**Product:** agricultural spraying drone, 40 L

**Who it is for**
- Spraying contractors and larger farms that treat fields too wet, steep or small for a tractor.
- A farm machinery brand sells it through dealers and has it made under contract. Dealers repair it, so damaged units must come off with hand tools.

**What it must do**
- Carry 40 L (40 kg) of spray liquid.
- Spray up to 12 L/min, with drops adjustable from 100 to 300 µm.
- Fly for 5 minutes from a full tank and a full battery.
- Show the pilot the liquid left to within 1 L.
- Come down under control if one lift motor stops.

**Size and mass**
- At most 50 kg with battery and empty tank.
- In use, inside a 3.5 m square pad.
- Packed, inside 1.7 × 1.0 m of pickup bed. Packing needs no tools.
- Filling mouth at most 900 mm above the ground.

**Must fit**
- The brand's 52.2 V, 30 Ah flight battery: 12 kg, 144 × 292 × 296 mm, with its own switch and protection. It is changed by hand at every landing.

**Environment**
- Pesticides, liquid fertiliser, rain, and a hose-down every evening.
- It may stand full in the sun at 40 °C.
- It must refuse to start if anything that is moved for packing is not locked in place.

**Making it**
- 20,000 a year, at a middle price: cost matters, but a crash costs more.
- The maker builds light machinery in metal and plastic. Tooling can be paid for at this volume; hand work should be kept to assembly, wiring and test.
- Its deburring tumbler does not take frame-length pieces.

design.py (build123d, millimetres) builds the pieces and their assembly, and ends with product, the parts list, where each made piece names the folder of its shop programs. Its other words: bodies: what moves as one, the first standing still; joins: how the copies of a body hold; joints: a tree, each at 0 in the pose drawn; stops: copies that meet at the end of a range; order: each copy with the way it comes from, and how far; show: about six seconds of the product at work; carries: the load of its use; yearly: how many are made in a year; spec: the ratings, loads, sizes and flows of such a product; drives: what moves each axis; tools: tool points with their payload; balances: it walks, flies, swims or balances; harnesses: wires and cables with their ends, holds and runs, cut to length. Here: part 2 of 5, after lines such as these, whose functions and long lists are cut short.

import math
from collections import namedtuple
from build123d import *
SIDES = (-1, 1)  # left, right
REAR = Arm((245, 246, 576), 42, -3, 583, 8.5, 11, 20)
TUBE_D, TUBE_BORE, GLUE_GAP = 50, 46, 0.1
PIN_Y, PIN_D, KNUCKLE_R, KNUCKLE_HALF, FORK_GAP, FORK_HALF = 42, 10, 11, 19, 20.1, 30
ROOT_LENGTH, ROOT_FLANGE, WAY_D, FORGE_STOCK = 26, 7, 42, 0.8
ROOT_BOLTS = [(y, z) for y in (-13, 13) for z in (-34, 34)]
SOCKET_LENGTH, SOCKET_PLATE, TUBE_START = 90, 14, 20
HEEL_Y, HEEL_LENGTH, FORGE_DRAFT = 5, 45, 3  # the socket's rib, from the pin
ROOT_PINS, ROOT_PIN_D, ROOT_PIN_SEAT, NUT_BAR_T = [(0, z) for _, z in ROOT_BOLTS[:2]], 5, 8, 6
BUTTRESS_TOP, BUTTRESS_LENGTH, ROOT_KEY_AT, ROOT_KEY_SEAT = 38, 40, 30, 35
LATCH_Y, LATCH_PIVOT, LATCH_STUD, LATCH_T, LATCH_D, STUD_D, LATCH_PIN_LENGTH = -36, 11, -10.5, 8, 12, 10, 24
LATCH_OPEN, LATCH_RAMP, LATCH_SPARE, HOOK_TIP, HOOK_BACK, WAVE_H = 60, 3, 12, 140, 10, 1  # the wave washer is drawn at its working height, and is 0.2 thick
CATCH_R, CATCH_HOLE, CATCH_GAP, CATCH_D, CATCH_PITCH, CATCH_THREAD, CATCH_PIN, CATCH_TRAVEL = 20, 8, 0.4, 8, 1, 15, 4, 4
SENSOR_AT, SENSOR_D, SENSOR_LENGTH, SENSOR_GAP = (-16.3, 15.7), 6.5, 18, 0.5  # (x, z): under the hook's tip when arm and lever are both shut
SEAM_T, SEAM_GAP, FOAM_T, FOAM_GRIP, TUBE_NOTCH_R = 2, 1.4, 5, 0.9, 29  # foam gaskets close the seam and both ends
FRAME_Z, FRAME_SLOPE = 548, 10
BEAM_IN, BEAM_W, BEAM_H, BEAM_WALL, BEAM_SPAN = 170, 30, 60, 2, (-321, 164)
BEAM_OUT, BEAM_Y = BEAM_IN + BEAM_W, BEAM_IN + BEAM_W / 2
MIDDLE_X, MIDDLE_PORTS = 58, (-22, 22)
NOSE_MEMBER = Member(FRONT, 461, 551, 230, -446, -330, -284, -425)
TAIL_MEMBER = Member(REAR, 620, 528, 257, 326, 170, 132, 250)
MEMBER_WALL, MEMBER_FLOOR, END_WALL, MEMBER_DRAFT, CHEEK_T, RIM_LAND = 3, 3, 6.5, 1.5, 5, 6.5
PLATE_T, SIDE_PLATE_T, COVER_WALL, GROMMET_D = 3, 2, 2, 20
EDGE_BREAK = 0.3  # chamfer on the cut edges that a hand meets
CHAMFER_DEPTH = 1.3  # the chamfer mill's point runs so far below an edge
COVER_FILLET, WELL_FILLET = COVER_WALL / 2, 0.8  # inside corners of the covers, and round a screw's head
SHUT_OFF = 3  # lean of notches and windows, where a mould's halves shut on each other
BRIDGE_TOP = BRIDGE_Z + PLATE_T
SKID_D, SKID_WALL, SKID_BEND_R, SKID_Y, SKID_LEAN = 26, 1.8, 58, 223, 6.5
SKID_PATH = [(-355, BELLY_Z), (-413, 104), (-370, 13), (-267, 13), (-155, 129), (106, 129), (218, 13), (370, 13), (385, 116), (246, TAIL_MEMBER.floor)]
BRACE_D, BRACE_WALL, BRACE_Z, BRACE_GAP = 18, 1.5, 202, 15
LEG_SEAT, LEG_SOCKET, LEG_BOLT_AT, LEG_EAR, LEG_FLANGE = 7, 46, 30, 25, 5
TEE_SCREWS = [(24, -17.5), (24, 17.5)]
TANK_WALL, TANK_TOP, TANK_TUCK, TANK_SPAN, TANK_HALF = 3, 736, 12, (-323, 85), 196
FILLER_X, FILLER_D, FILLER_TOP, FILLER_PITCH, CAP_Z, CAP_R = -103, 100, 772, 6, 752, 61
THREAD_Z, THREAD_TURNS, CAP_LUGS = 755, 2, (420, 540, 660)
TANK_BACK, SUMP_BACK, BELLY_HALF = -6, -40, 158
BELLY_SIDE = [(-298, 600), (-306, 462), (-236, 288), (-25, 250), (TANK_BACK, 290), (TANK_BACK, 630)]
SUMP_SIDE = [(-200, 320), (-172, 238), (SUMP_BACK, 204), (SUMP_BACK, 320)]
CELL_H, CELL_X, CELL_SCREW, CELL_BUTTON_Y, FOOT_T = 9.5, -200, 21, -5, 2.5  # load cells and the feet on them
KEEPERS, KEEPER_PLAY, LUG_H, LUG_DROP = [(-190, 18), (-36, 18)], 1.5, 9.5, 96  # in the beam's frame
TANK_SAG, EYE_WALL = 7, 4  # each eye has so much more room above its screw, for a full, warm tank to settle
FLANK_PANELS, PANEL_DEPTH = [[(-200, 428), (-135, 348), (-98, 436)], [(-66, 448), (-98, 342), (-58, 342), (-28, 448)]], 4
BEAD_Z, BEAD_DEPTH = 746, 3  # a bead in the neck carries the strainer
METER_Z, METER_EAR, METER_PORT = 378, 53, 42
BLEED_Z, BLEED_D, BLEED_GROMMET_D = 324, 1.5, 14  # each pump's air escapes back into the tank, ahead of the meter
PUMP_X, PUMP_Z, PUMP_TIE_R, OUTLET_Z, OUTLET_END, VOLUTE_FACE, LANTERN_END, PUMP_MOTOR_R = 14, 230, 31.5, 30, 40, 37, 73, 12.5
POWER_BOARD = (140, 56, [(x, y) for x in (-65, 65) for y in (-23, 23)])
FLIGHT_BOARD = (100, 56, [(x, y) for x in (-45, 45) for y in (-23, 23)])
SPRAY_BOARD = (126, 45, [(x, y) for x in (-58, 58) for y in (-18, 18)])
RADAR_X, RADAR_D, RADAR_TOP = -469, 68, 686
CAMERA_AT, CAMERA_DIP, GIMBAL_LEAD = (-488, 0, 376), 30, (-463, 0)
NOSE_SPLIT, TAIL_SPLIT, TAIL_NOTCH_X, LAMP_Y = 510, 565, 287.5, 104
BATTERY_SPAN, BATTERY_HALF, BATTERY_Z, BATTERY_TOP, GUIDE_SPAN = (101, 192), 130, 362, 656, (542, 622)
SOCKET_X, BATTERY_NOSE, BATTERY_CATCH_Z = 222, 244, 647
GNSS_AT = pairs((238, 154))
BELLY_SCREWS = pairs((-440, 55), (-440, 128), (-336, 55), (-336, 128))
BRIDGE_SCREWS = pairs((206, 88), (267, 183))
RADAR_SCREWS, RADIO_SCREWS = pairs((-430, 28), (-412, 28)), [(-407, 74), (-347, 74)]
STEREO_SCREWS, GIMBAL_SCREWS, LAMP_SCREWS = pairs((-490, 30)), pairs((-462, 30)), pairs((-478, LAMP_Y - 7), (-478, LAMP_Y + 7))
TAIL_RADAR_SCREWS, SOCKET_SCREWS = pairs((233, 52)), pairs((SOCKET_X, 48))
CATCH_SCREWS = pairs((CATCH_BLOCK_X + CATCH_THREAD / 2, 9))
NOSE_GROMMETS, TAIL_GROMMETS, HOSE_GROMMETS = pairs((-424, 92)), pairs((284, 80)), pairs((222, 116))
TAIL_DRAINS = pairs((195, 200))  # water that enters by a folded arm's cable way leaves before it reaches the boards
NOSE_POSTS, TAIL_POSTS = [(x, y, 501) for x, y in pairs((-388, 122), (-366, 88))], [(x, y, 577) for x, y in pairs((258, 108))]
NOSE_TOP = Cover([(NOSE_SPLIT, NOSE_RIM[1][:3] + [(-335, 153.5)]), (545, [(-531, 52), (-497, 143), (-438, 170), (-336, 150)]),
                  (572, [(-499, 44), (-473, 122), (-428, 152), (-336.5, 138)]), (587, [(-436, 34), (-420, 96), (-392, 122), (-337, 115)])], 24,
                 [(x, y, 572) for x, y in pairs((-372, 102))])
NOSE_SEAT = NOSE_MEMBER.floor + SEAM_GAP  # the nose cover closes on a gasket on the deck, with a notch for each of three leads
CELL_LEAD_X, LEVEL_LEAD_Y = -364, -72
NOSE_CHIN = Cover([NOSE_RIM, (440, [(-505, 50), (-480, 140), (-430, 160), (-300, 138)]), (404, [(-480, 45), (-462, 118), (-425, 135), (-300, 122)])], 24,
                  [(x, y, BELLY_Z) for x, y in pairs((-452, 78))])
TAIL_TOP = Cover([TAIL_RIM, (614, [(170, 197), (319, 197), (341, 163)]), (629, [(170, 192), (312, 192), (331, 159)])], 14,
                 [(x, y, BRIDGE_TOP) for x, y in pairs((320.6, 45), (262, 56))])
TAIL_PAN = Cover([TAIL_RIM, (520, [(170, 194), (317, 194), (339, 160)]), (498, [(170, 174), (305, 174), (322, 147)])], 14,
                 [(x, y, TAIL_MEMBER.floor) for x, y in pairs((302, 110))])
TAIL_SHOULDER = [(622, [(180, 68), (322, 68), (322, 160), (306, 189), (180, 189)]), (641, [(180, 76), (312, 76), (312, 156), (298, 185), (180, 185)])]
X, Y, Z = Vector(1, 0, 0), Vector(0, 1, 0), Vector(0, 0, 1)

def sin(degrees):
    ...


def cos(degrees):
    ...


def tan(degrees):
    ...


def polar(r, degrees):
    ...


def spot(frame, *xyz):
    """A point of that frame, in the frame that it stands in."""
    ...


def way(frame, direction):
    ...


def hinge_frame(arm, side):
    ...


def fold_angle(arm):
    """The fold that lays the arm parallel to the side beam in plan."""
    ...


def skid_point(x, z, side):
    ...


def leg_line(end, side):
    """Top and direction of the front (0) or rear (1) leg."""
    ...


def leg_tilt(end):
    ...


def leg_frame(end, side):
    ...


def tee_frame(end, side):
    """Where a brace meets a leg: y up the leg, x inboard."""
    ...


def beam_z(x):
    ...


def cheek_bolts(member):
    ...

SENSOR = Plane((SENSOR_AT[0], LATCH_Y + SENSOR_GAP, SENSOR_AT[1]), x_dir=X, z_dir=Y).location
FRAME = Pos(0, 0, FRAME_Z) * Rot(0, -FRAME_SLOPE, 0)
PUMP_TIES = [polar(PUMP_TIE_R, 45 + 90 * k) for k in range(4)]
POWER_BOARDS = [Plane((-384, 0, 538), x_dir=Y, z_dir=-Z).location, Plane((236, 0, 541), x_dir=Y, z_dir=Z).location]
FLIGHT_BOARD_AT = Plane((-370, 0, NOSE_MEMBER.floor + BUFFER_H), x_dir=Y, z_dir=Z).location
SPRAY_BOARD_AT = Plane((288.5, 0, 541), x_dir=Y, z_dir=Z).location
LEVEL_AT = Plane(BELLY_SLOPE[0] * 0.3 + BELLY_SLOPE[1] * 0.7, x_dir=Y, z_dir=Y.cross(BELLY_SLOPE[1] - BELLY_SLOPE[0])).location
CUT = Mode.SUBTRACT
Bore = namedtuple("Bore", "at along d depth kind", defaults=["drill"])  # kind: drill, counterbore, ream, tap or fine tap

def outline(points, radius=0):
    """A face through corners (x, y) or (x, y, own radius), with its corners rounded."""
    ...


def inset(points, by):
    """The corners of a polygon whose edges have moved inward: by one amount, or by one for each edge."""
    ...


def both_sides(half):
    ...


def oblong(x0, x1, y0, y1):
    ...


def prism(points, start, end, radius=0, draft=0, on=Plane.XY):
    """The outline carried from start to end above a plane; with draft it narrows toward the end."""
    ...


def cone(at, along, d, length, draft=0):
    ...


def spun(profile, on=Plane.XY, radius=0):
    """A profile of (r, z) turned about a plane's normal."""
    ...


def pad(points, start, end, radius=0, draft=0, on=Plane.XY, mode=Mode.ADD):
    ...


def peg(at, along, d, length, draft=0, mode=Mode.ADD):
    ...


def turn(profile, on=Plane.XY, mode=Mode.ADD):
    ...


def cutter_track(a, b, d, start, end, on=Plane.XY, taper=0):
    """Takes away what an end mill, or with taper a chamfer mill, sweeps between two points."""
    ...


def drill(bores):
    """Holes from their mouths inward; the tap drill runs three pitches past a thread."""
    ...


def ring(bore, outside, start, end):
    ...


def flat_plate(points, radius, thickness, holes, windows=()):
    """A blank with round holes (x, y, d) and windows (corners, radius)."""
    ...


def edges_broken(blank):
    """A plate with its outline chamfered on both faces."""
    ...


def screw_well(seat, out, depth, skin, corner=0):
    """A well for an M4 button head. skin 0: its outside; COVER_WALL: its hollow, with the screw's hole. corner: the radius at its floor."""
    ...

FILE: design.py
# ---------------------------------------------------------------- arm hinges
ROOT_BORES = ([Bore((ROOT_FLANGE - ROOT_LENGTH, y, z), -X, 6.6, ROOT_FLANGE + 3) for y, z in ROOT_BOLTS]
              + [Bore((-ROOT_LENGTH, y, z), X, ROOT_PIN_D, ROOT_PIN_SEAT + 2) for y, z in ROOT_PINS]
              + [Bore(spot(SENSOR, 0, 0, -SENSOR_GAP), Y, SENSOR_D + 0.1, 30), Bore((0, PIN_Y, FORK_HALF), -Z, PIN_D + 0.02, 2 * FORK_HALF + 5, "ream"),
                 Bore((LATCH_STUD, LATCH_Y, 0), Y, STUD_D - 0.03, 20, "ream")])
SOCKET_BORES = [Bore((0, PIN_Y, KNUCKLE_HALF), -Z, 12, 2 * KNUCKLE_HALF + 5, "ream"), Bore((LATCH_PIVOT, LATCH_Y, 0), Y, LATCH_D - 0.03, 20, "ream"),
                Bore((LATCH_PIVOT + CATCH_R, LATCH_Y, 0), Y, CATCH_HOLE, CATCH_TRAVEL + 0.5, "counterbore"),
                Bore((ROOT_KEY_AT, 0, ROOT_KEY_SEAT), -Z, 4, 13, "tap")]
HINGE_CUTTER, SEAT_CUTTER, CATCH_LUG = 10, 20, 40
# Milled tracks seen along the arm: from (y, z), to (y, z), floor
ROOT_TRACKS = ([((LATCH_Y - HINGE_CUTTER / 2, -36), (LATCH_Y - HINGE_CUTTER / 2, 36), -ROOT_LENGTH - 0.5)]
               + [((64, side * (FORK_HALF + HINGE_CUTTER / 2)), (31, side * (FORK_HALF + HINGE_CUTTER / 2)), -KNUCKLE_R) for side in SIDES])
SOCKET_TRACKS = [((64, side * (KNUCKLE_HALF + HINGE_CUTTER / 2)), (30, side * (KNUCKLE_HALF + HINGE_CUTTER / 2)), SOCKET_PLATE + 1) for side in SIDES]
LUG_TRACK = [(LATCH_Y - SEAT_CUTTER / 2, side * 28) for side in SIDES]
KEY_TRACK, KEY_FLOOR = [(side * 20, ROOT_KEY_SEAT + SEAT_CUTTER / 2) for side in SIDES], ROOT_KEY_AT - 5
FORK_POCKET = (PIN_Y - KNUCKLE_R - 5, -SOCKET_PLATE - 4.5)  # inner end and floor of the fork


def root_toe(arm):
    """The fold stop, on which the socket's rib lands; the leaning pin keeps the folded arm there by its weight."""
    heel = Pos(0, PIN_Y) * Rot(0, 0, fold_angle(arm)) * Pos(0, HEEL_Y) * Rot(0, 0, -FORGE_DRAFT)
    toe = prism(oblong(PIN_Y, PIN_Y + arm.toe, -16, 16), -ROOT_LENGTH, ROOT_FLANGE - ROOT_LENGTH, 4, FORGE_DRAFT, Plane.YZ)
    return toe.split(Plane(heel.position, z_dir=way(heel, Y)))


def root_forging(arm):
    back, shoulder = -ROOT_LENGTH, ROOT_FLANGE - ROOT_LENGTH
    body = both_sides([(-38, 22, 3), (-22, 27.5, 12), (22, 27.5, 3), (28, 32, 3), (PIN_Y + KNUCKLE_R + 1, 32, 2)])
    with BuildPart() as part:
        pad(both_sides([(-39, 25), (-20, 42), (20, 42), (PIN_Y + KNUCKLE_R + 3, 34, 3)]), back, shoulder, 7, FORGE_DRAFT, Plane.YZ)
        pad(body, shoulder, 0, draft=FORGE_DRAFT, on=Plane.YZ)
        pad(oblong(-7.5, 7.5, -BUTTRESS_TOP - 1, BUTTRESS_TOP + 1), shoulder, 0, 3, FORGE_DRAFT, Plane.YZ)
        add(root_toe(arm))
        add(cone((0, PIN_Y, -40), Z, 2 * KNUCKLE_R - 0.2, 80) & prism(oblong(20, 64, -31, 31), 0, KNUCKLE_R + 1, draft=FORGE_DRAFT, on=Plane.YZ))
        peg((0, 0, 0), -X, WAY_D + 1, ROOT_LENGTH, FORGE_DRAFT, CUT)  # cable way
    return part.part


def hinge_root(arm):
    with BuildPart() as part:
        add(root_forging(arm))
        pad(oblong(FORK_POCKET[0], 70, -FORK_GAP, FORK_GAP), FORK_POCKET[1], 20, HINGE_CUTTER / 2, on=Plane.YZ, mode=CUT)
        for a, b, floor in ROOT_TRACKS:
            cutter_track(a, b, HINGE_CUTTER, floor, 20, Plane.YZ)
        drill(ROOT_BORES)
    return part.part


def socket_forging():
    with BuildPart() as part:
        turn([(0, 0), (30.6, 0), (27.6, SOCKET_LENGTH, 1), (0, SOCKET_LENGTH)], Plane.YZ)
        pad(oblong(5, PIN_Y + KNUCKLE_R, -KNUCKLE_HALF - 1.5, KNUCKLE_HALF + 1.5), 0, SOCKET_PLATE, 2, FORGE_DRAFT, Plane.YZ)
        pad(oblong(10, PIN_Y + HEEL_Y, -8, 8), 0, HEEL_LENGTH, 3, FORGE_DRAFT, Plane.YZ)
        pad(oblong(LATCH_Y - 1.8, -10, -12, 12), 0, 23, 2, FORGE_DRAFT, Plane.YZ)
        pad(both_sides([(LATCH_Y - 3, 3), (LATCH_Y + 4, 15), (-10, 15)]), 0, CATCH_LUG, 3, FORGE_DRAFT, Plane.YZ)  # its flanks lift the catch as the lever shuts
        pad(oblong(-8, 8, -BUTTRESS_TOP, BUTTRESS_TOP), 0, BUTTRESS_LENGTH, 3, FORGE_DRAFT, Plane.YZ)
        add(cone((0, PIN_Y, -40), Z, 2 * KNUCKLE_R - 0.2, 80) & prism(oblong(20, 64, -KNUCKLE_HALF - 1.3, KNUCKLE_HALF + 1.3), 0, -KNUCKLE_R - 1,
                draft=FORGE_DRAFT, on=Plane.YZ))
        turn([(0, 0), (WAY_D / 2 + 0.5, 0), (WAY_D / 2 - 0.5, TUBE_START - 2), (TUBE_D / 2 - FORGE_STOCK, SOCKET_LENGTH), (0, SOCKET_LENGTH)], Plane.YZ, CUT)
    return part.part


def make_arm_socket():
    r = TUBE_D / 2 + GLUE_GAP
    with BuildPart() as part:
        add(socket_forging())
        turn([(0, TUBE_START), (r, TUBE_START), (r, SOCKET_LENGTH - 0.5), (r + 0.5, SOCKET_LENGTH), (0, SOCKET_LENGTH)], Plane.YZ, CUT)
        for a, b, floor in SOCKET_TRACKS:
            cutter_track(a, b, HINGE_CUTTER, -20, floor, Plane.YZ)
        cutter_track(*LUG_TRACK, SEAT_CUTTER, -20, CATCH_LUG + 1, Plane.YZ)
        cutter_track(*KEY_TRACK, SEAT_CUTTER, KEY_FLOOR, SOCKET_LENGTH, Plane.YZ)
        drill(SOCKET_BORES)
    return part.part


LATCH_BORES = [Bore((0, 0, LATCH_T), -Z, LATCH_D + 0.05, LATCH_T + 4, "ream"), Bore((CATCH_R, 0, LATCH_T), -Z, CATCH_D, LATCH_T + 2, "fine tap")]
HOOK_R, HOOK_CUTTER, LEVER_LENGTH = LATCH_PIVOT - LATCH_STUD + STUD_D / 2, 8, 76


def hook_line(inward, angles):
    """Points on the hook's spiral, or that far inside it."""
    return [polar(HOOK_R * (1 + tan(LATCH_RAMP) * math.radians(180 - angle)) - inward, angle) for angle in angles]


HOOK_TRACK = hook_line(HOOK_CUTTER / 2, (HOOK_TIP - 10, 180, 180 + LATCH_SPARE))


def latch_blank():
    """A self-locking spiral hook draws the joint shut on the root's stud; its spare turn takes up tolerance and wear. The finger stops the open lever."""
    stud, finger, end, back = STUD_D / 2, 180 - LATCH_OPEN, 180 + LATCH_SPARE, HOOK_R + HOOK_BACK
    beside = lambda r, angle, off: tuple(Vector(r, off).rotate(Axis.Z, angle))[:2]
    hook = hook_line(0.5, (HOOK_TIP, 180, end))  # stock for the mill
    rim = [hook[2], (*beside(HOOK_R - 1, end, stud), 3), (*beside(14, end, stud), 3), (*polar(17, 170), 10), (*beside(14.5, finger, -stud), 2),
           (*beside(HOOK_R - 1.5, finger, -stud), 2), (*beside(HOOK_R - 2.5, finger, -stud - 6), 3), (18, 11, 20), (40, 5, 30), (LEVER_LENGTH - 18, 4, 20),
           (LEVER_LENGTH, 7, 5), (LEVER_LENGTH, -6, 5), (40, -6, 30), (18, -12, 20), (-10, -21, 20), (3 - back, -21, 10), (-back, 0, 30),
           (*polar(back + 1.5, 160), 30), (*polar(back, HOOK_TIP), 2), hook[0]]
    with BuildPart() as part:
        with BuildSketch():
            add(outline(rim))
            with BuildLine():
                ThreePointArc(*hook)
                Polyline(hook[2], polar(HOOK_R - 6, 166), hook[0])
            make_face(mode=CUT)
        extrude(amount=LATCH_T, dir=Z)
    return part.part


def make_latch_lever():
    with BuildPart() as part:
        add(latch_blank())
        with BuildSketch():
            SlotArc(Edge.make_three_point_arc(*HOOK_TRACK), HOOK_CUTTER)
        extrude(amount=LATCH_T, dir=Z, mode=CUT)
        drill(LATCH_BORES)
    return part.part


NUT_BAR_BORES = [Bore((y, 0, NUT_BAR_T), -Z, 6, NUT_BAR_T + 2, "tap") for y, _ in ROOT_BOLTS[::2]] + [Bore((0, 0, NUT_BAR_T), -Z, ROOT_PIN_D, NUT_BAR_T + 3)]


def nut_bar_blank():
    return flat_plate(oblong(-19, 19, -5.5, 5.5), 5, NUT_BAR_T, [])


def make_nut_bar():
    """Hangs inside the wall on the root's pin, so that the root is bolted from outside alone."""
    return drilled(nut_bar_blank(), NUT_BAR_BORES)


# ---------------------------------------------------------------- centre frame
def root_seat(member, side=1):
    """The end wall's outer face, on which the hinge root is bolted."""
    frame = hinge_frame(member.arm, side)
    return Plane(spot(frame, -ROOT_LENGTH, 0, 0), x_dir=way(frame, Y), z_dir=way(frame, X))


def member_plan(member, z, share):
    """The outline at height z, a share of the wall inside the skin."""
    lean, seat = abs(z - member.rim) * tan(MEMBER_DRAFT), root_seat(member)
    out, n = math.copysign(lean, member.back), seat.z_dir
    level = n.dot(seat.origin) - n.Z * z
    back, side, face = member.back - out, member.side - lean, member.face + out
    half = [(back, (level - n.X * back) / n.Y), ((level - n.Y * side) / n.X, side), (face, side)]
    if member is TAIL_MEMBER:  # bay for the battery
        half += [(face, 157 + lean / 2), (BATTERY_SPAN[1] + 8 + lean, 135 + lean / 2)]
    points = both_sides(half)
    thick = [0, len(points) - 2]
    if member is TAIL_MEMBER:  # the arm's moment bends the short side walls too
        thick += [1, len(points) - 3]
    return inset(points, [share * (END_WALL if k in thick else MEMBER_WALL) for k in range(len(points))])


def opening(member):
    return math.copysign(1, member.rim - member.floor)


def member_body(member, share):
    up = opening(member)
    levels = (member.floor + up * share * MEMBER_FLOOR, member.rim + up * share)
    body = Solid.make_loft([Pos(0, 0, z) * outline(member_plan(member, z, share), 6 - 2.5 * share).outer_wire() for z in levels], ruled=True)
    return body.fillet(4.5 - 3 * share, body.edges().group_by(Axis.Z)[0 if up > 0 else -1])


def beam_port(member, side):
    """The grommet's seat in the face toward the tank, for the cables that run inside the beam."""
    z, out = beam_z(member.face), math.copysign(1, member.back)
    at = (member.face + out * abs(z - member.rim) * tan(MEMBER_DRAFT), side * BEAM_Y, z)
    return Plane(at, x_dir=Y, z_dir=(-out, 0, -opening(member) * tan(MEMBER_DRAFT)))


def member_webs(member):
    """Each cheek runs on as a web, and a rib ties the end wall to it: they lead the arm's 250 N m into the beam"""
    walls = []
    for side in SIDES:
        web = oblong(*sorted((member.face, member.back)), side * (BEAM_IN - CHEEK_T), side * (BEAM_IN + 0.4))
        rib = oblong(member.rib - 2.3, member.rib + 2.3, side * (BEAM_IN - CHEEK_T + 1), side * member.side)
        walls += [prism(plan, member.floor, member.rim, draft=0.6) & member_body(member, 0.5) for plan in (web, rib)]
    return walls


def root_window(member, side):
    """The cable way through the end wall and the web, drawn by a slide along y."""
    seat = root_seat(member, side)
    across, middle = (WAY_D * abs(seat.z_dir.Y) + END_WALL * abs(seat.z_dir.X)) / 2, seat.offset(-END_WALL / 2).origin
    return prism(oblong(-across, across, -WAY_D / 2, WAY_D / 2), BEAM_IN - 9 - abs(middle.Y), 110, across - 0.5, -0.6, Plane(middle, x_dir=X, z_dir=Y * side))


def cheek_end(member):
    return beam_z(member.cheek) - opening(member) * 26


CHEEK_CUTTER = 16


def cheek_tracks(member, off=CHEEK_CUTTER / 2):
    """Along both faces of each cheek, so far off them."""
    out = math.copysign(1, member.back)
    return [((member.cheek - out * 46, side * y), (member.face - out * (CHEEK_CUTTER / 2 + 0.3), side * y))
            for side in SIDES for y in (BEAM_IN + off, BEAM_IN - CHEEK_T - off)]


def board_screws(frame, board):
    return [spot(frame, x, y, 0) for x, y in board[2]]


def leg_screws(end):
    return [spot(leg_frame(end, side), 0, ear * LEG_EAR, 0) for side in SIDES for ear in SIDES]


def member_taps(member):
    """Tapped bosses: (mouth, way in, thread, depth, level at which the boss ends free)."""
    up, floor = opening(member), member.floor
    if member is NOSE_MEMBER:
        inside = [(tuple(p), 3, 7.5) for p in board_screws(POWER_BOARDS[0], POWER_BOARD)] + [(post, 4, 9.5) for post in NOSE_POSTS]
        outside = [(well, 4, 9.5) for well in NOSE_TOP.wells]
        flush = [(x, y, 4) for x, y in RADAR_SCREWS + RADIO_SCREWS] + [(p.X, p.Y, 3) for p in board_screws(FLIGHT_BOARD_AT, FLIGHT_BOARD)]
    else:
        boards = board_screws(POWER_BOARDS[1], POWER_BOARD) + board_screws(SPRAY_BOARD_AT, SPRAY_BOARD)
        inside = [(tuple(p), 3, 7.5) for p in boards] + [(post, 4, 9.5) for post in TAIL_POSTS]
        outside, flush = [], [(x, y, 4) for x, y, *_ in TAIL_RADAR_SCREWS + TAIL_PAN.wells]
    return ([(at, -Z * up, d, depth, at[2]) for at, d, depth in inside] + [(at, Z * up, d, depth, at[2]) for at, d, depth in outside]
            + [((x, y, floor), Z * up, d, 10, floor + up * 8) for x, y, d in flush])


def rim_screws(member):
    """Screws in the rim: (x, y, thread, heading of the wall's outside)."""
    if member is NOSE_MEMBER:
        return [(x, y, 5, 180 if x < -400 else 0) for x, y in BELLY_SCREWS]
    return [(x, y, 5, 180 if x < SOCKET_X else math.copysign(90 - REAR.sweep, y)) for x, y in BRIDGE_SCREWS] + [(x, y, 4, 0) for x, y, _ in TAIL_TOP.wells[:2]]


def flutes(member, wall):
    """Under each of them the wall folds inward. wall 0: the groove on the outside."""
    r, depth = 3.6 + wall, abs(member.rim - member.floor)
    return [prism([(-r, -r, r - 0.5), (12, -r, 0), (12, r, 0), (-r, r, r - 0.5)], 0 if wall else RIM_LAND, depth - wall + 0.5, draft=-MEMBER_DRAFT,
                  on=Plane((x, y, member.rim), x_dir=polar(1, heading), z_dir=-Z * opening(member))) for x, y, _, heading in rim_screws(member)]


def member_room(member, share):
    return member_body(member, share) - flutes(member, share * 2.5)


def member_bores(member):
    bores = [Bore(at, along, d, depth, "tap") for at, along, d, depth, _ in member_taps(member)]
    bores += [Bore((x, y, member.rim), -Z * opening(member), d, RIM_LAND + 2, "tap") for x, y, d, _ in rim_screws(member)]
    for side in SIDES:
        seat = root_seat(member, side)
        bores += [Bore(seat.from_local_coords(p), -seat.z_dir, 6.6, END_WALL + 2.5) for p in ROOT_BOLTS]
        bores += [Bore(seat.from_local_coords(p), -seat.z_dir, ROOT_PIN_D, END_WALL + 2.5) for p in ROOT_PINS]
        bores += [Bore((x, side * (BEAM_IN + 1.5), z), -Y * side, 6.6, CHEEK_T + 6) for x, z in cheek_bolts(member)]
        bores.append(Bore(beam_port(member, side).origin, -beam_port(member, side).z_dir, GROMMET_D, MEMBER_WALL + 7))
    if member is TAIL_MEMBER:
        bores += [Bore(p, Z, 5.5, MEMBER_FLOOR + 2) for p in leg_screws(1) + [(x, y, member.floor) for x, y in TAIL_DRAINS]]
    return bores


def grommet_holes(member):
    up = opening(member)
    return [cone((x, y, member.floor), Z * up, GROMMET_D, MEMBER_FLOOR + 0.1, -1)
            for x, y in (NOSE_GROMMETS if member is NOSE_MEMBER else TAIL_GROMMETS + HOSE_GROMMETS)]


def member_casting(member):
    up, out = opening(member), math.copysign(1, member.back)
    middle = member.floor + up * MEMBER_FLOOR / 2
    with BuildPart() as part:
        add(member_body(member, 0))
        for side in SIDES:  # cheeks for the beams
            pad(oblong(member.cheek - out * 32, member.face + out * 5, side * (BEAM_IN - CHEEK_T - 1.2), side * (BEAM_IN + 1.2)), member.rim,
                cheek_end(member), draft=0.7)
        add(member_room(member, 1), mode=CUT)
        add(member_webs(member))
        add(flutes(member, 0), mode=CUT)
        add([cone((x, y, end), Z * (middle - end), d + 4, abs(middle - end), -1) for (x, y, _), _, d, _, end in member_taps(member)])
        add(grommet_holes(member) + [root_window(member, side) for side in SIDES], mode=CUT)
    return part.part


def end_member(member):
    with BuildPart() as part:
        add(member_casting(member))
        for a, b in cheek_tracks(member):
            cutter_track(a, b, CHEEK_CUTTER, *sorted((member.rim, cheek_end(member) - opening(member))))
        rim = Plane((0, 0, member.rim), x_dir=X, z_dir=-Z * opening(member))
        for a, b in cheek_tracks(member, CHAMFER_DEPTH - EDGE_BREAK):
            cutter_track(a, b, 2 * CHAMFER_DEPTH, 0, 2 * EDGE_BREAK, rim, 45)
        drill(member_bores(member))
    return part.part


def make_nose_member():
    return end_member(NOSE_MEMBER)


def make_tail_member():
    return end_member(TAIL_MEMBER)


PLATE_BOLTS = [(-165, z) for z in MIDDLE_PORTS]  # in the beam's frame
MIDDLE_BOLTS = [(MIDDLE_X, z) for z in MIDDLE_PORTS]
BEAM_BOLTS, BOLT_SLEEVE_D = cheek_bolts(NOSE_MEMBER) + cheek_bolts(TAIL_MEMBER), 9
BEAM_HOLES = [spot(FRAME.inverse(), x, BEAM_W / 2, z) for x, z in BEAM_BOLTS] + [(x, BEAM_W / 2, z) for x, z in PLATE_BOLTS + MIDDLE_BOLTS + KEEPERS]
# A sleeve, pressed through both walls, keeps each bolt from crushing the box
BEAM_BORES = ([Bore(at, -Y, BOLT_SLEEVE_D - 0.06, BEAM_W + 3, "ream") for at in BEAM_HOLES]
              + [Bore((CELL_X + side * CELL_SCREW, 0, BEAM_H / 2), -Z, 6, BEAM_WALL + 3) for side in SIDES])  # rivet nuts M4


def make_side_beam():
    with BuildPart() as part:
        with BuildSketch(Plane.YZ.offset(BEAM_SPAN[0])):
            RectangleRounded(BEAM_W, BEAM_H, 3)
            RectangleRounded(BEAM_W - 2 * BEAM_WALL, BEAM_H - 2 * BEAM_WALL, 3 - BEAM_WALL, mode=CUT)
        extrude(amount=BEAM_SPAN[1] - BEAM_SPAN[0])
        drill(BEAM_BORES)
    return part.part


# I section with a bulb for a screw under each flange: (height, width)
MIDDLE_SECTION = both_sides([(-30, 13), (-27.5, 13), (-27.5, 5.5), (-18, 5.5), (-15, 1.2), (15, 1.2), (18, 5.5), (27.5, 5.5), (27.5, 13), (30, 13)])
MIDDLE_BORES = ([Bore((0, side * BEAM_IN, z), -Y * side, 6, 16, "tap") for side in SIDES for z in MIDDLE_PORTS]
                + [Bore((0, side * CELL_SCREW, BEAM_H / 2), -Z, 4, 7, "tap") for side in SIDES])


def make_middle_member():
    with BuildPart() as part:
        pad(MIDDLE_SECTION, -BEAM_IN, BEAM_IN, on=Plane.ZX)
        drill(MIDDLE_BORES)
    return part.part


def side_blank():
    """Keeps the tank in its bay; drawn in the beam's frame."""
    points = [(-225, -29), (76, -29), (96, 94), (72, 94), (62, 36), (49, 36), (55, 70), (14, 72), (-3, 50), (-72, 50), (-160, 44), (-200, 32), (-225, 29)]
    return flat_plate(points, 5, SIDE_PLATE_T, [(x, z, 6.6) for x, z in PLATE_BOLTS + MIDDLE_BOLTS + KEEPERS])


def make_side_plate():
    return edges_broken(side_blank())


BELLY_NUTS, BRIDGE_NUTS = ([screw[:2] for screw in screws] for screws in (GIMBAL_SCREWS + NOSE_CHIN.wells, SOCKET_SCREWS + TAIL_TOP.wells[2:]))
CLINCH_HOLE = 5.4  # self-clinching nut M4


def belly_blank():
    rim = member_plan(NOSE_MEMBER, NOSE_MEMBER.rim, 0)[:2] + [(NOSE_MEMBER.face + 6, NOSE_MEMBER.side)]
    holes = [(x, y, 5.5) for x, y in BELLY_SCREWS] + [(p.X, p.Y, 5.5) for p in leg_screws(0)] + [(x, y, 4.5) for x, y in STEREO_SCREWS + LAMP_SCREWS]
    holes += [(x, y, CLINCH_HOLE) for x, y in BELLY_NUTS] + [(*GIMBAL_LEAD, 12)]
    return flat_plate(both_sides([(-502, 45), (-486, 122), (NOSE_MEMBER.back, 136)] + rim), 6, PLATE_T, holes)


def make_belly_plate():
    return edges_broken(belly_blank())


LID_HOLES = [(x, y, d + 0.5) for x, y, d, _ in rim_screws(TAIL_MEMBER)]


def bridge_blank():
    """The lid of the tail member."""
    holes = LID_HOLES + [(x, y, d) for spots, d in ((GNSS_AT, 12.5), (BRIDGE_NUTS, CLINCH_HOLE), (CATCH_SCREWS, 4.5)) for x, y in spots]
    back, corner, face = member_plan(TAIL_MEMBER, TAIL_MEMBER.rim, 0.1)[:3]
    rim = [(back[0] + 2, back[1] - 2), corner, face, (face[0], 160), (198, 150)]
    return flat_plate(both_sides(rim), 6, PLATE_T, holes, [(oblong(SOCKET_X - 15.5, SOCKET_X + 15.5, -38.5, 38.5), 3)])


def make_bridge_plate():
    return edges_broken(bridge_blank())


def make_bridge_gasket():
    rim = member_plan(TAIL_MEMBER, TAIL_MEMBER.rim, 0.1)
    return flat_plate(rim, 6, 1, LID_HOLES, [(both_sides(inset(rim, 12)[:5] + [(212, 66), (205, 58)]), 1)])

CATCH_BLOCK = (CATCH_THREAD, 30, BATTERY_CATCH_Z + 8 - BRIDGE_TOP)
CATCH_BLOCK_BORES = ([Bore((CATCH_THREAD / 2, 0, BATTERY_CATCH_Z - BRIDGE_TOP), -X, CATCH_D, CATCH_THREAD + 2, "fine tap")]
                     + [Bore((0, y, 0), Z, 4, 9, "tap") for _, y in CATCH_SCREWS])


def make_catch_block():
    """Holds the sprung pin that locks the battery down"""
    with BuildPart() as part:
        Box(*CATCH_BLOCK, align=(Align.CENTER, Align.CENTER, Align.MIN))
        drill(CATCH_BLOCK_BORES)
    return part.part


def drilled(blank, bores):
    with BuildPart() as part:
        add(blank)
        drill(bores)
    return part.part


GUIDE_BACK = BEAM_IN - CHEEK_T
GUIDE_SECTION = [(-28, 0), (28, 0), (28, -3), (8.3, -3), (8.3, -34.5), (5.3, -34.5), (5.3, -3), (-5.3, -3), (-5.3, -34.5), (-8.3, -34.5), (-8.3, -3), (-28, -3)]
GUIDE_BORES = [Bore((x - TAIL_MEMBER.cheek, 0, z), -Y, 6.6, 6) for x, z in cheek_bolts(TAIL_MEMBER)]


def make_battery_guide():
    return drilled(prism(GUIDE_SECTION, *GUIDE_SPAN), GUIDE_BORES)


# ---------------------------------------------------------------- landing gear
def bent_tube(points, d, wall, radius):
    with BuildPart() as part:
        with BuildLine() as path:
            FilletPolyline(*points, radius=radius)
        with BuildSketch(Plane(points[0], z_dir=points[1] - points[0])):
            Circle(d / 2)
            Circle(d / 2 - wall, mode=CUT)
        sweep(path=path.line)
    return part.part


def skid_points(side):
    ends = [spot(leg_frame(end, side), 0, 0, LEG_SEAT) for end in (0, 1)]
    return [ends[0], *(skid_point(*p, side) for p in SKID_PATH[1:-1]), ends[1]]


def skid_bores(side):
    return [Bore(spot(leg_frame(end, side), SKID_D / 2, 0, LEG_BOLT_AT), way(leg_frame(end, side), -X), 5.2, SKID_D + 3) for end in (0, 1)]


def skid(side):
    return drilled(bent_tube(skid_points(side), SKID_D, SKID_WALL, SKID_BEND_R), skid_bores(side))


def leg_seat(end):
    """The frame's underside, seen from the leg socket."""
    return Plane.XY.rotated((0, -leg_tilt(end), 0))


LEG_SOCKET_R = 16.5  # at the cross bolt


def leg_bores(end):
    seat = leg_seat(end)
    return ([Bore(seat.from_local_coords((0, ear * LEG_EAR, LEG_FLANGE)), -seat.z_dir, 5.5, LEG_FLANGE + 3) for ear in SIDES]
            + [Bore((LEG_SOCKET_R, 0, LEG_BOLT_AT), -X, 5.2, 2 * LEG_SOCKET_R + 3)])


def leg_casting(end):
    seat, lean = leg_seat(end), tan(1)
    with BuildPart() as part:
        pad(both_sides([(-19.5, 10), (-8, LEG_EAR + 8), (8, LEG_EAR + 8), (19.5, 10)]), -10, 16, 6, 0.55)
        split(bisect_by=seat.offset(LEG_FLANGE), keep=Keep.BOTTOM)
        peg((0, 0, -10), Z, 2 * (LEG_SOCKET_R + (LEG_BOLT_AT + 10) * lean), LEG_SOCKET + 10, 1)
        split(bisect_by=seat)
        turn([(0, -10), (10, -10), (10.6, LEG_SEAT + 0.5), (SKID_D / 2 - 1, LEG_SEAT + 0.5), (SKID_D / 2 - 0.2, LEG_SOCKET), (0, LEG_SOCKET)], mode=CUT)
    return part.part


def leg_socket(end):
    with BuildPart() as part:
        add(leg_casting(end))
        peg((0, 0, LEG_SEAT), Z, SKID_D + 0.2, LEG_SOCKET, mode=CUT)
        drill(leg_bores(end))
    return part.part


def brace_length(end):
    return 2 * (tee_frame(end, 1).position.Y - BRACE_GAP)


def make_cross_brace():
    return ring(BRACE_D - 2 * BRACE_WALL, BRACE_D, -brace_length(0) / 2, brace_length(0) / 2)


TEE_GAP, TEE_HEAD_Z = 0.3, 6


def brace_way(hand):
    return Vector(*polar(1, hand * (90 - sum(leg_line(end, 1)[1].get_angle(Y) for end in (0, 1)) / 2)))


def tee_beds(hand):
    return [cone((0, -80, 0), Y, SKID_D, 160), cone((0, 0, 0), brace_way(hand), BRACE_D + 0.05, 110)]


def tee_half(hand):
    """Half of the clamp between leg and brace: 1 takes the screw heads, -1 their threads."""
    with BuildPart() as part:
        peg((0, -26, 0), Y, SKID_D + 6, 52)
        peg((0, 0, 0), brace_way(hand), BRACE_D + 6, 48)
        pad(both_sides([(8, 25), (28, 25, 6), (45, 8)]), TEE_GAP, 3.3, draft=3)
        for x, y in TEE_SCREWS:
            peg((x, y, 0), Z, 8.6, TEE_HEAD_Z if hand > 0 else 11, 2)
            peg((x, y, 0), Z, 4 if hand > 0 else 2.8, 12, -0.5, CUT)
        split(bisect_by=Plane.XY.offset(TEE_GAP))
        add(tee_beds(hand), mode=CUT)
    return part.part


# ---------------------------------------------------------------- covers
def hull(levels, radius, wall=0):
    """A faceted body through levels (z, corners), open at the first and rounded at the last; with wall, the room inside it."""
    up, wires = math.copysign(1, levels[-1][0] - levels[0][0]), []
    for k, (z, points) in enumerate(levels):
        (z0, low), (z1, high) = levels[max(k - 1, 0)], levels[min(k + 1, len(levels) - 1)]
        depths, last = [], k == len(levels) - 1
        for i in range(len(points)):
            j = (i + 1) % len(points)
            edge = (Vector(*points[j]) - Vector(*points[i])).normalized()
            slope = abs(edge.cross(Vector(*high[i]) + Vector(*high[j]) - Vector(*low[i]) - Vector(*low[j])).Z / 2 / (z1 - z0))
            depths.append(wall * (math.hypot(1, slope) - slope * (1 if last else 0.5 if k else 0)))
        wires.append(Pos(0, 0, z - up * wall * (1 if last else 0.5 if k else 0.1)) * outline(inset(points, depths), radius - wall).outer_wire())
    body = Solid.make_loft(wires, ruled=True)
    return body.fillet(COVER_FILLET + COVER_WALL - wall, body.faces().sort_by(Axis.Z)[-1 if up > 0 else 0].edges())


def cover_body(cover, wall=0):
    body = hull([(z, both_sides(half)) for z, half in cover.levels], cover.radius, wall)
    if cover is TAIL_TOP:
        body = body.fuse(*(hull([(z, [(x, side * y) for x, y in points]) for z, points in TAIL_SHOULDER], 8, wall) for side in SIDES))
        roof = body.faces().filter_by(Axis.Z).sort_by(Axis.Z)[1]
        body = body.fillet(COVER_FILLET + wall, [edge for foot in roof.inner_wires() for edge in foot.edges()])
    return body


def cover_openings(cover):
    """Notches in the rim and windows in the roof: for the frame, the sensors and the aerials."""
    side_cut = lambda points, y0=-240, y1=240: prism(points, y0, y1, on=Plane.XZ)
    leaning = lambda x, z, toward, *levels: [(x + toward * (level - z) * tan(SHUT_OFF), level) for level in levels]  # an edge through (x, z)
    if cover is TAIL_PAN:
        return [side_cut([(160, 580), *leaning(TAIL_NOTCH_X, TAIL_SPLIT, 1, 580, 490), (160, 490)])], []
    if cover is TAIL_TOP:
        sill, ceiling = BRIDGE_TOP + 2, TAIL_SHOULDER[-1][0] - COVER_WALL
        return ([side_cut([(160, 550), *leaning(TAIL_NOTCH_X, TAIL_SPLIT, -1, 550, sill), *leaning(204, sill, -1, sill, 650), (160, 650)])],
                [prism(both_sides([(181, 58.3), (248.3, 58.3), (248.3, 17.3), (261.3, 17.3)]), 625.5, 635, 4, -SHUT_OFF)]
                + [cone((x, y, ceiling - 0.5), Z, 48.2, 20, -SHUT_OFF) for x, y in GNSS_AT])
    eyes = [prism(oblong(-50, 50, NOSE_SPLIT - 14, NOSE_SPLIT + 14), -580, -514, 12, on=Plane.YZ)] + [cone((-580, side * LAMP_Y, NOSE_SPLIT), X, 38, 90)
            for side in SIDES]
    if cover is NOSE_TOP:
        notch = lambda at: [(at - 2, NOSE_SEAT - 1), (at + 2, NOSE_SEAT - 1), (at + 1.7, NOSE_SEAT + 4.2, 1.6), (at - 1.7, NOSE_SEAT + 4.2, 1.6)]
        leads = [side_cut(notch(CELL_LEAD_X)), prism(notch(LEVEL_LEAD_Y), -345, -280, on=Plane.YZ)]
        return (eyes + leads + [side_cut([*leaning(-444.6, NOSE_SEAT, 1, 500, NOSE_SEAT), (-280, NOSE_SEAT), (-280, 500)])],
                [cone((RADAR_X, 0, 558), Z, RADAR_D + 1, 40, -SHUT_OFF)])
    return (eyes + [side_cut([*leaning(-449, 453, -1, 520, 453), *leaning(-380, 453, -1, 453, 396), (-280, 396), (-280, 520)])],
            [prism(oblong(-521, -447.5, -41.5, 41.5), 390, 440, 8, SHUT_OFF)])


def cover_way(cover):
    return Z * math.copysign(1, cover.levels[-1][0] - cover.levels[0][0])


def cover_wells(cover, skin):
    return [screw_well(well, cover_way(cover), abs(cover.levels[-1][0] - well[2]) - 1, skin, WELL_FILLET) for well in cover.wells]


def cover_shell(cover):
    notches, windows = cover_openings(cover)
    with BuildPart() as part:
        add(cover_body(cover))
        add(cover_body(cover, COVER_WALL), mode=CUT)
        add(notches, mode=CUT)
        add(cover_wells(cover, 0))
        fillet(part.edges(Select.NEW), COVER_FILLET)
        add(windows + cover_wells(cover, COVER_WALL), mode=CUT)
    return part.part


def make_deck_gasket():
    (z0, low), (z1, high) = NOSE_TOP.levels[1:3]
    wall = both_sides([tuple(Vector(a) + (Vector(b) - Vector(a)) * ((NOSE_SEAT - z0) / (z1 - z0)))[:2] + (NOSE_TOP.radius,) for a, b in zip(low, high)])
    with BuildPart() as part:
        add(flat_plate(inset(wall, -1), 0, SEAM_T, [], [(inset(wall, 4),)]))
        split(bisect_by=Plane.YZ.offset(NOSE_MEMBER.back + 5))
    return part.part


# ---------------------------------------------------------------- tank
DOME_RISES = (-60, -30, *range(0, 73, 4))


def dome_point(angle, rise):
    """The skin above the beams. angle: round the filler; rise: 0 at the waist, 90 at the filler; below 0 the skin tucks under."""
    reach = 0.1 + 0.9 * (abs(cos(angle)) ** 5 + abs(sin(angle)) ** 5) ** -0.2
    tuck = TANK_TUCK * (1 - cos(min(rise, 0)))
    x = sum(TANK_SPAN) / 2 + ((TANK_SPAN[1] - TANK_SPAN[0]) / 2 - tuck) * reach * cos(angle)
    y = (TANK_HALF - tuck) * reach * sin(angle)
    waist = beam_z(x) + (BEAM_H / 2 + CELL_H + FOOT_T) / cos(FRAME_SLOPE) + TANK_TUCK * sin(60)
    if rise <= 0:
        return Vector(x, y, waist + TANK_TUCK * sin(rise))
    power = 1 / (0.35 - 0.135 * reach * cos(angle))  # a sloping brow in front, a square back behind
    bulge, crown = ((cos(a) ** power + sin(a) ** power) ** (-1 / power) for a in (rise, DOME_RISES[-1]))
    return Vector(FILLER_X + (x - FILLER_X) * bulge * cos(rise), y * bulge * cos(rise),
                  waist + (TANK_TOP - waist) * bulge * sin(rise) / (crown * sin(DOME_RISES[-1])))


def dome(wall):
    wires, up = [], way(FRAME, Z)
    for rise in DOME_RISES:
        points = []
        for angle in range(0, 360, 9):
            p = dome_point(angle, rise)
            normal = (dome_point(angle + 0.1, rise) - p).cross(dome_point(angle, rise + 0.1) - p).normalized()
            points.append({DOME_RISES[0]: p + (up - normal) * (wall / (1 - up.dot(normal))), DOME_RISES[-1]: Vector(p.X, p.Y, TANK_TOP - wall)}.get(rise,
                    p - normal * wall))
        wires.append(Wire([Edge.make_spline(points, periodic=True, parameters=list(range(len(points) + 1)))]))
    return Solid.make_loft(wires)


def faceted(side_view, front_view, plan, radius, wall):
    """The body that three outlines have in common, with its edges rounded."""
    with BuildPart() as part:
        pad(inset(side_view, wall), -300, 300, on=Plane.XZ)
        pad(inset([(y, z) for z, y in both_sides(front_view)], wall), -400, 100, on=Plane.YZ, mode=Mode.INTERSECT)
        pad(inset(both_sides(plan), wall), 100, 700, mode=Mode.INTERSECT)
        fillet(part.edges(), radius - wall)
    return part.part


def tank_body(wall, neck_top):
    lumps = [faceted(BELLY_SIDE, [(230, 112), (325, BELLY_HALF), (640, BELLY_HALF)], [(-330, 80), (-205, 166), (20, 166)], 16, wall),
             faceted(SUMP_SIDE, [(190, 55), (330, 110)], [(-300, 200), (20, 200)], 10, wall),
             cone((FILLER_X, 0, TANK_TOP - 20), Z, FILLER_D - 2 * wall, neck_top - TANK_TOP + 20)]
    with BuildPart() as part:
        add(dome(wall))
        for lump in lumps:
            add(lump)
            fillet(part.edges(Select.NEW), 2.5 + wall)
        for side in SIDES:  # sunk panels stiffen the flanks
            for panel in FLANK_PANELS:
                pad(inset(panel, -wall * tan(15)), side * (BELLY_HALF - wall + 0.5), side * (BELLY_HALF - wall - PANEL_DEPTH), 10 + wall * tan(15),
                    60, Plane.XZ, CUT)
        neck, half = FILLER_D / 2 - wall, 0.5 + wall * tan(22.5)
        turn(both_sides([(neck + 1, half + BEAD_DEPTH + 1), (neck - BEAD_DEPTH, half)]), Plane((FILLER_X, 0, BEAD_Z)), CUT)
    return part.part


TANK_BORES = [Bore((SUMP_BACK, 0, PUMP_Z), -X, 18, TANK_WALL + 6), Bore(LEVEL_AT.position, way(LEVEL_AT, -Z), GROMMET_D, TANK_WALL + 6)]
TANK_BORES += [Bore((TANK_BACK, side * OUTLET_Z, BLEED_Z), -X, BLEED_GROMMET_D, TANK_WALL + 6) for side in SIDES]


def tank_skin():
    r = FILLER_D / 2
    with BuildPart() as ridge:
        with BuildLine() as helix:
            Helix(FILLER_PITCH, THREAD_TURNS * FILLER_PITCH, r)
        with BuildSketch(Plane.XZ):
            add(outline(both_sides([(r - 0.6, 1.7), (r + 1.6, 0.6)])))
        sweep(path=helix.line, is_frenet=True)
    return tank_body(0, FILLER_TOP) + Pos(FILLER_X, 0, THREAD_Z) * Rot(0, 0, 90) * ridge.part


def make_tank():
    with BuildPart() as part:
        add(tank_skin())
        add(tank_body(TANK_WALL, FILLER_TOP + 1), mode=CUT)
        drill(TANK_BORES)
    return part.part


CAP_ROOF, CAP_GASKET = FILLER_TOP + 2.4, (88, FILLER_D - 0.6)  # the rim of the neck squeezes the gasket by a fifth


def lug_seats():
    """The top faces of the cap's lugs, which run under the neck's thread."""
    return [Plane((0, 0, THREAD_Z + FILLER_PITCH * angle / 360 - 1.3), x_dir=polar(1, 90 + angle), z_dir=Z) for angle in CAP_LUGS]


def lug_windows():
    r = FILLER_D / 2
    return [prism(oblong(r + 0.2, r + 3, -7.1, 7.1), 0, 24, draft=-SHUT_OFF, on=seat) & prism(oblong(0, r + 2.2, -10, 10), -1, 25, draft=-0.6, on=seat)
            for seat in lug_seats()]


def make_filler_cap():
    r, top, spigot = FILLER_D / 2, CAP_ROOF + 2.5, CAP_GASKET[0] / 2 + 0.9
    with BuildPart() as part:
        turn([(r + 2.15, CAP_Z), (CAP_R - 1, CAP_Z), (CAP_R - 1.1, CAP_Z + 2.5), (r + 5, CAP_Z + 2.5), (r + 4.7, top, 1.5), (7.5, top), (7, top + 9, 2),
              (2.95, top + 9), (3, top + 6.5),
              (4.6, top + 6.5), (5, CAP_ROOF), (spigot - 1.8, CAP_ROOF), (spigot - 1.6, CAP_ROOF - 2.8), (spigot, CAP_ROOF - 2.8), (spigot + 0.05, CAP_ROOF),
              (r + 1.9, CAP_ROOF)])
        with PolarLocations(0, 12):  # grip ribs
            pad(oblong(r + 3, CAP_R, -1.6, 1.6), CAP_Z, top - 1, 0.8, 1)
        for seat in lug_seats():
            pad(oblong(r + 0.3, r + 3, -7, 7), 0, -3.4, draft=1, on=seat)
        add(lug_windows(), mode=CUT)
    return part.part


def make_cap_gasket():
    return ring(*CAP_GASKET, 0, 3)


STRAINER_Z = BEAD_Z + 0.5 + TANK_WALL * tan(22.5)  # where the bead's upper slope begins


def make_filler_strainer():
    """Stands on three ribs below the neck's rim, so that the cap's gasket bears on the tank itself."""
    throat = FILLER_D / 2 - TANK_WALL - BEAD_DEPTH
    with BuildPart() as part:
        turn([(0, -70), (38, -70), (throat - 1.1, 0.6), (throat + 1.8, 3.5), (throat + 1.8, 18), (throat + 0.8, 18), (throat + 0.8, 4), (throat - 2.1, 1),
              (37, -69), (0, -69)])
        with PolarLocations(0, 3, start_angle=25):
            pad([(throat - 1.3, 0.6), (throat + 0.6, 0.6), (throat + 1.8, 1.8), (throat + 1.8, 3.7)], -1, 1, on=Plane.XZ)
        with Locations((0, 0, -70)), PolarLocations(22, 6):
            Cylinder(8, 4, mode=CUT)
    return part.part


def make_sump_strainer():
    """Unscrews from the tee for cleaning: the mesh stands in the sump, the windows between the pumps."""
    tip = -TEE_BOSS - TEE_STUB - 40
    with BuildPart() as part:
        turn([(0, tip), (5.85, tip), (5.85, -PLUG_THREAD), (7, -PLUG_THREAD), (7, 0), (11, 0), (11, 2), (0, 2), (0, -PLUG_THREAD), (5, -PLUG_THREAD),
              (5, tip + 1), (0, tip + 1)])
        pad([polar(9.8, 60 * k) for k in range(6)], 2, 6)
        for z, length in ((tip + 18, 30), (-TEE_BOSS, 14)):
            with Locations((0, 0, z)), PolarLocations(5.3, 6):
                Box(3, 3.6, length, mode=CUT)
    return part.part


def make_tank_foot():
    """Spreads a load cell's push and locates the tank on its button, with room for the tank to swell"""
    with BuildPart() as part:
        pad(oblong(-16, 16, -18, 10.5), FOOT_T, 0, 5, 1.5)
        turn([(7.25, 0), (9.6, 0), (9.5, -2.4), (7.35, -2.4)])
    return part.part


def make_tank_lug():
    """Welded to the flank; its eye takes a keeper screw."""
    eye, middle = 6 + 2 * KEEPER_PLAY + TANK_SAG, TANK_SAG / 2
    with BuildPart() as part:
        pad(oblong(-LUG_DROP, middle + 14, -15, 15), 0, 3, 6, 3)
        peg((middle, 0, 3), Z, eye + 2 * EYE_WALL, LUG_H - 3, 2)
        peg((middle, 0, 0), Z, eye, LUG_H, -1, CUT)
    return part.part


BLEED_STEM, BLEED_BARB, BLEED_BRANCH = METER_Z - METER_PORT - BLEED_Z + 12, 18, PUMP_X - TANK_BACK + 7
BLEED_WAY = Plane((0, 0, 0), x_dir=Y, z_dir=-X)


def bleed_cores():
    """The way up from the pump's hose to the meter, and the branch with its orifice."""
    branch = [(0, 0), (BLEED_D / 2, 0), (BLEED_D / 2, 5), (2.1, 6), (2.4, BLEED_BRANCH), (0, BLEED_BRANCH)]
    return [cone((0, 0, -3), -Z, 5.3, BLEED_BARB - 3, -0.55), cone((0, 0, -3), Z, 5.3, BLEED_STEM + 3, -0.55), spun(branch, BLEED_WAY)]


def make_bleed_tee():
    """Its stem plugs into the meter, its branch into a grommet in the tank's back; barb for hose 10 x 8."""
    with BuildPart() as part:
        turn([(0, -BLEED_BARB), (3.9, -BLEED_BARB), (4.7, 4.6 - BLEED_BARB), (4.1, 5 - BLEED_BARB), (4.1, -6), (5, -5), (5, 5), (4.02, 6), (4.02, BLEED_STEM - 0.5),
              (3.6, BLEED_STEM), (0, BLEED_STEM)])
        turn([(0, 0), (4.2, 0), (4.2, BLEED_BRANCH - 1.5), (3.5, BLEED_BRANCH), (0, BLEED_BRANCH)], BLEED_WAY)
        for core in bleed_cores():
            add(core, mode=CUT)
    return part.part


def make_vent_valve():
    return revolved([(2, 1), (4.5, 1), (4.5, 0), (3.05, 0), (3.05, -2.5), (3.6, -2.5), (0.8, -11), (0, -11), (0, -10), (2, -3)])


def make_meter_saddle():
    with BuildPart() as part:
        pad(oblong(-16, 16, -METER_EAR - 9, METER_EAR + 9), 0, 3, 6, 1.5)
        for side in SIDES:
            peg((0, side * METER_EAR, 3), Z, 9, 11, 1.5)
            peg((0, side * METER_EAR, 14), -Z, 2.8, 11.5, 0.5, CUT)
    return part.part


# ---------------------------------------------------------------- pumps
TEE_HALF, TEE_STUB, TEE_BOSS, TEE_GATE, PLUG_THREAD = 20, PUMP_X - SUMP_BACK, 37, 13.3, 28
TEE_BORES = [Bore((TEE_BOSS, 0, 0), -X, 14, TEE_BOSS, "tap")]


def tee_cores():
    """The bores of the two pump sockets, of the stub that is welded into the sump, and of the strainer's port."""
    socket = [(0, 0), (8.85, 0), (9.05, TEE_HALF - 2.6), (10.6, TEE_HALF - 2.6), (10.65, TEE_HALF), (0, TEE_HALF)]
    stub = [(0, 0), (5.9, 0), (6.45, TEE_STUB + 5), (8.8, TEE_STUB + 5), (8.9, TEE_STUB), (14, TEE_STUB), (14, TEE_STUB + 8), (0, TEE_STUB + 8)]
    return [spun(socket, Plane((0, 0, 0), x_dir=X, z_dir=Y * side)) for side in SIDES] + [spun(stub, Plane((0, 0, 0), x_dir=Y, z_dir=-X)),
            cone((TEE_BOSS, 0, 0), -X, 11.9, TEE_BOSS, 0.55)]


def tee_moulding():
    with BuildPart() as part:
        peg((0, -TEE_HALF, 0), Y, 26.2, 2 * TEE_HALF)
        turn([(0, 0), (9.5, 0), (9.5, TEE_STUB - 3), (13, TEE_STUB - 2.8), (13, TEE_STUB), (8.9, TEE_STUB), (8.8, TEE_STUB + 5), (0, TEE_STUB + 5)],
             Plane((0, 0, 0), x_dir=Y, z_dir=-X))
        peg((0, 0, 0), X, 22, TEE_BOSS)
        peg((0, 0, TEE_GATE), -Z, 5, 1.5, -10)  # flat for the gate
        for core in tee_cores():
            add(core, mode=CUT)
    return part.part


def make_suction_tee():
    return drilled(tee_moulding(), TEE_BORES)


HANGER_HALF, HANGER_TOP, HANGER_WALL = 20, 96, 3.5


def make_pump_hanger():
    """Welded to the tank's back, it carries both pumps by their upper ties; in the right pump's frame"""
    back, (up, aft) = TANK_BACK - PUMP_X, PUMP_TIES[0]
    strut = [(up, aft - 2), (HANGER_TOP - 8, back + 1), (HANGER_TOP - 1.5, back + 1), (up, aft + 2)]
    with BuildPart() as part:
        pad(oblong(up, HANGER_TOP, back, back + HANGER_WALL), 0, HANGER_HALF, draft=0.55)
        pad(strut, 0, HANGER_HALF, draft=0.55)
        pad(oblong(up - HANGER_WALL / 2, up + HANGER_WALL / 2, -aft, aft), 0, HANGER_HALF, draft=0.55)
        with Locations(PUMP_TIES[::3]):
            peg((0, 0, 0), Z, 14.8, HANGER_HALF, 1)
            peg((0, 0, 0), Z, 8.15, HANGER_HALF, -0.7, CUT)
        mirror(about=Plane.XY)
    return part.part


def outlet_core():
    return cone((19, 0, OUTLET_Z), X, 5.4, 70, -0.55)


def make_pump_volute():
    with BuildPart() as part:
        turn([(0, 18), (5.5, 18), (5.5, 25), (4.1, 27), (4.1, OUTLET_END - 5), (4.7, OUTLET_END - 4.6), (3.9, OUTLET_END), (0, OUTLET_END)],
             Plane((0, 0, OUTLET_Z), x_dir=Y, z_dir=X))  # barb for hose 10 x 8
        turn([(0, 10), (8.5, 10), (8.85, 11), (8.95, TEE_HALF), (23.9, TEE_HALF, 2), (24.5, OUTLET_Z), (24.4, VOLUTE_FACE), (0, VOLUTE_FACE)],
             Plane.XY.rotated((0, 0, 180)))
        with PolarLocations(0, 4, 45):
            pad([(22.5, -3), (PUMP_TIE_R + 4.6, -5.2, 4), (PUMP_TIE_R + 4.6, 5.2, 4), (22.5, 3)], OUTLET_Z, OUTLET_Z + 4, draft=1.5)
            peg((PUMP_TIE_R, 0, OUTLET_Z), Z, 8.6, VOLUTE_FACE - OUTLET_Z, 1.5)
            peg((PUMP_TIE_R, 0, OUTLET_Z), Z, 4.4, VOLUTE_FACE - OUTLET_Z, -1, CUT)
        # Chamber, and the recess for O-ring 42 x 1.5
        turn([(0, 10), (6.5, 10), (6.7, 22.6), (20.8, 22.6, 1), (21, VOLUTE_FACE - 1.15), (23, VOLUTE_FACE - 1.15), (23, VOLUTE_FACE), (0, VOLUTE_FACE)],
             Plane.XY.rotated((0, 0, 180)), CUT)
        add(outlet_core(), mode=CUT)
    return part.part


SPINDLE_SEAT = 3.37  # the knurl holds; a tighter hole would crack the boss
CUP_TOP = 60.2


def make_pump_cup():
    face = VOLUTE_FACE
    with BuildPart() as part:
        turn([(0, CUP_TOP), (13.3, CUP_TOP, 2.3), (13.6, face + 3, 1), (24.4, face + 3), (24.4, face), (20.9, face, 0.4), (20.8, face - 2), (19.3, face - 2),
              (19.2, face, 0.8), (12.1, face, 2.5), (11.8, 58.7, 0.8), (4.2, 58.7, 0.8), (4, 52.8), (SPINDLE_SEAT / 2, 52.8), (SPINDLE_SEAT / 2, 58.5, 0.4),
              (0, 58.5)])
    return part.part


IMPELLER_BORES = [Bore((0, 0, 52.5), -Z, 6.92, 23, "ream")]  # for the carbon bush
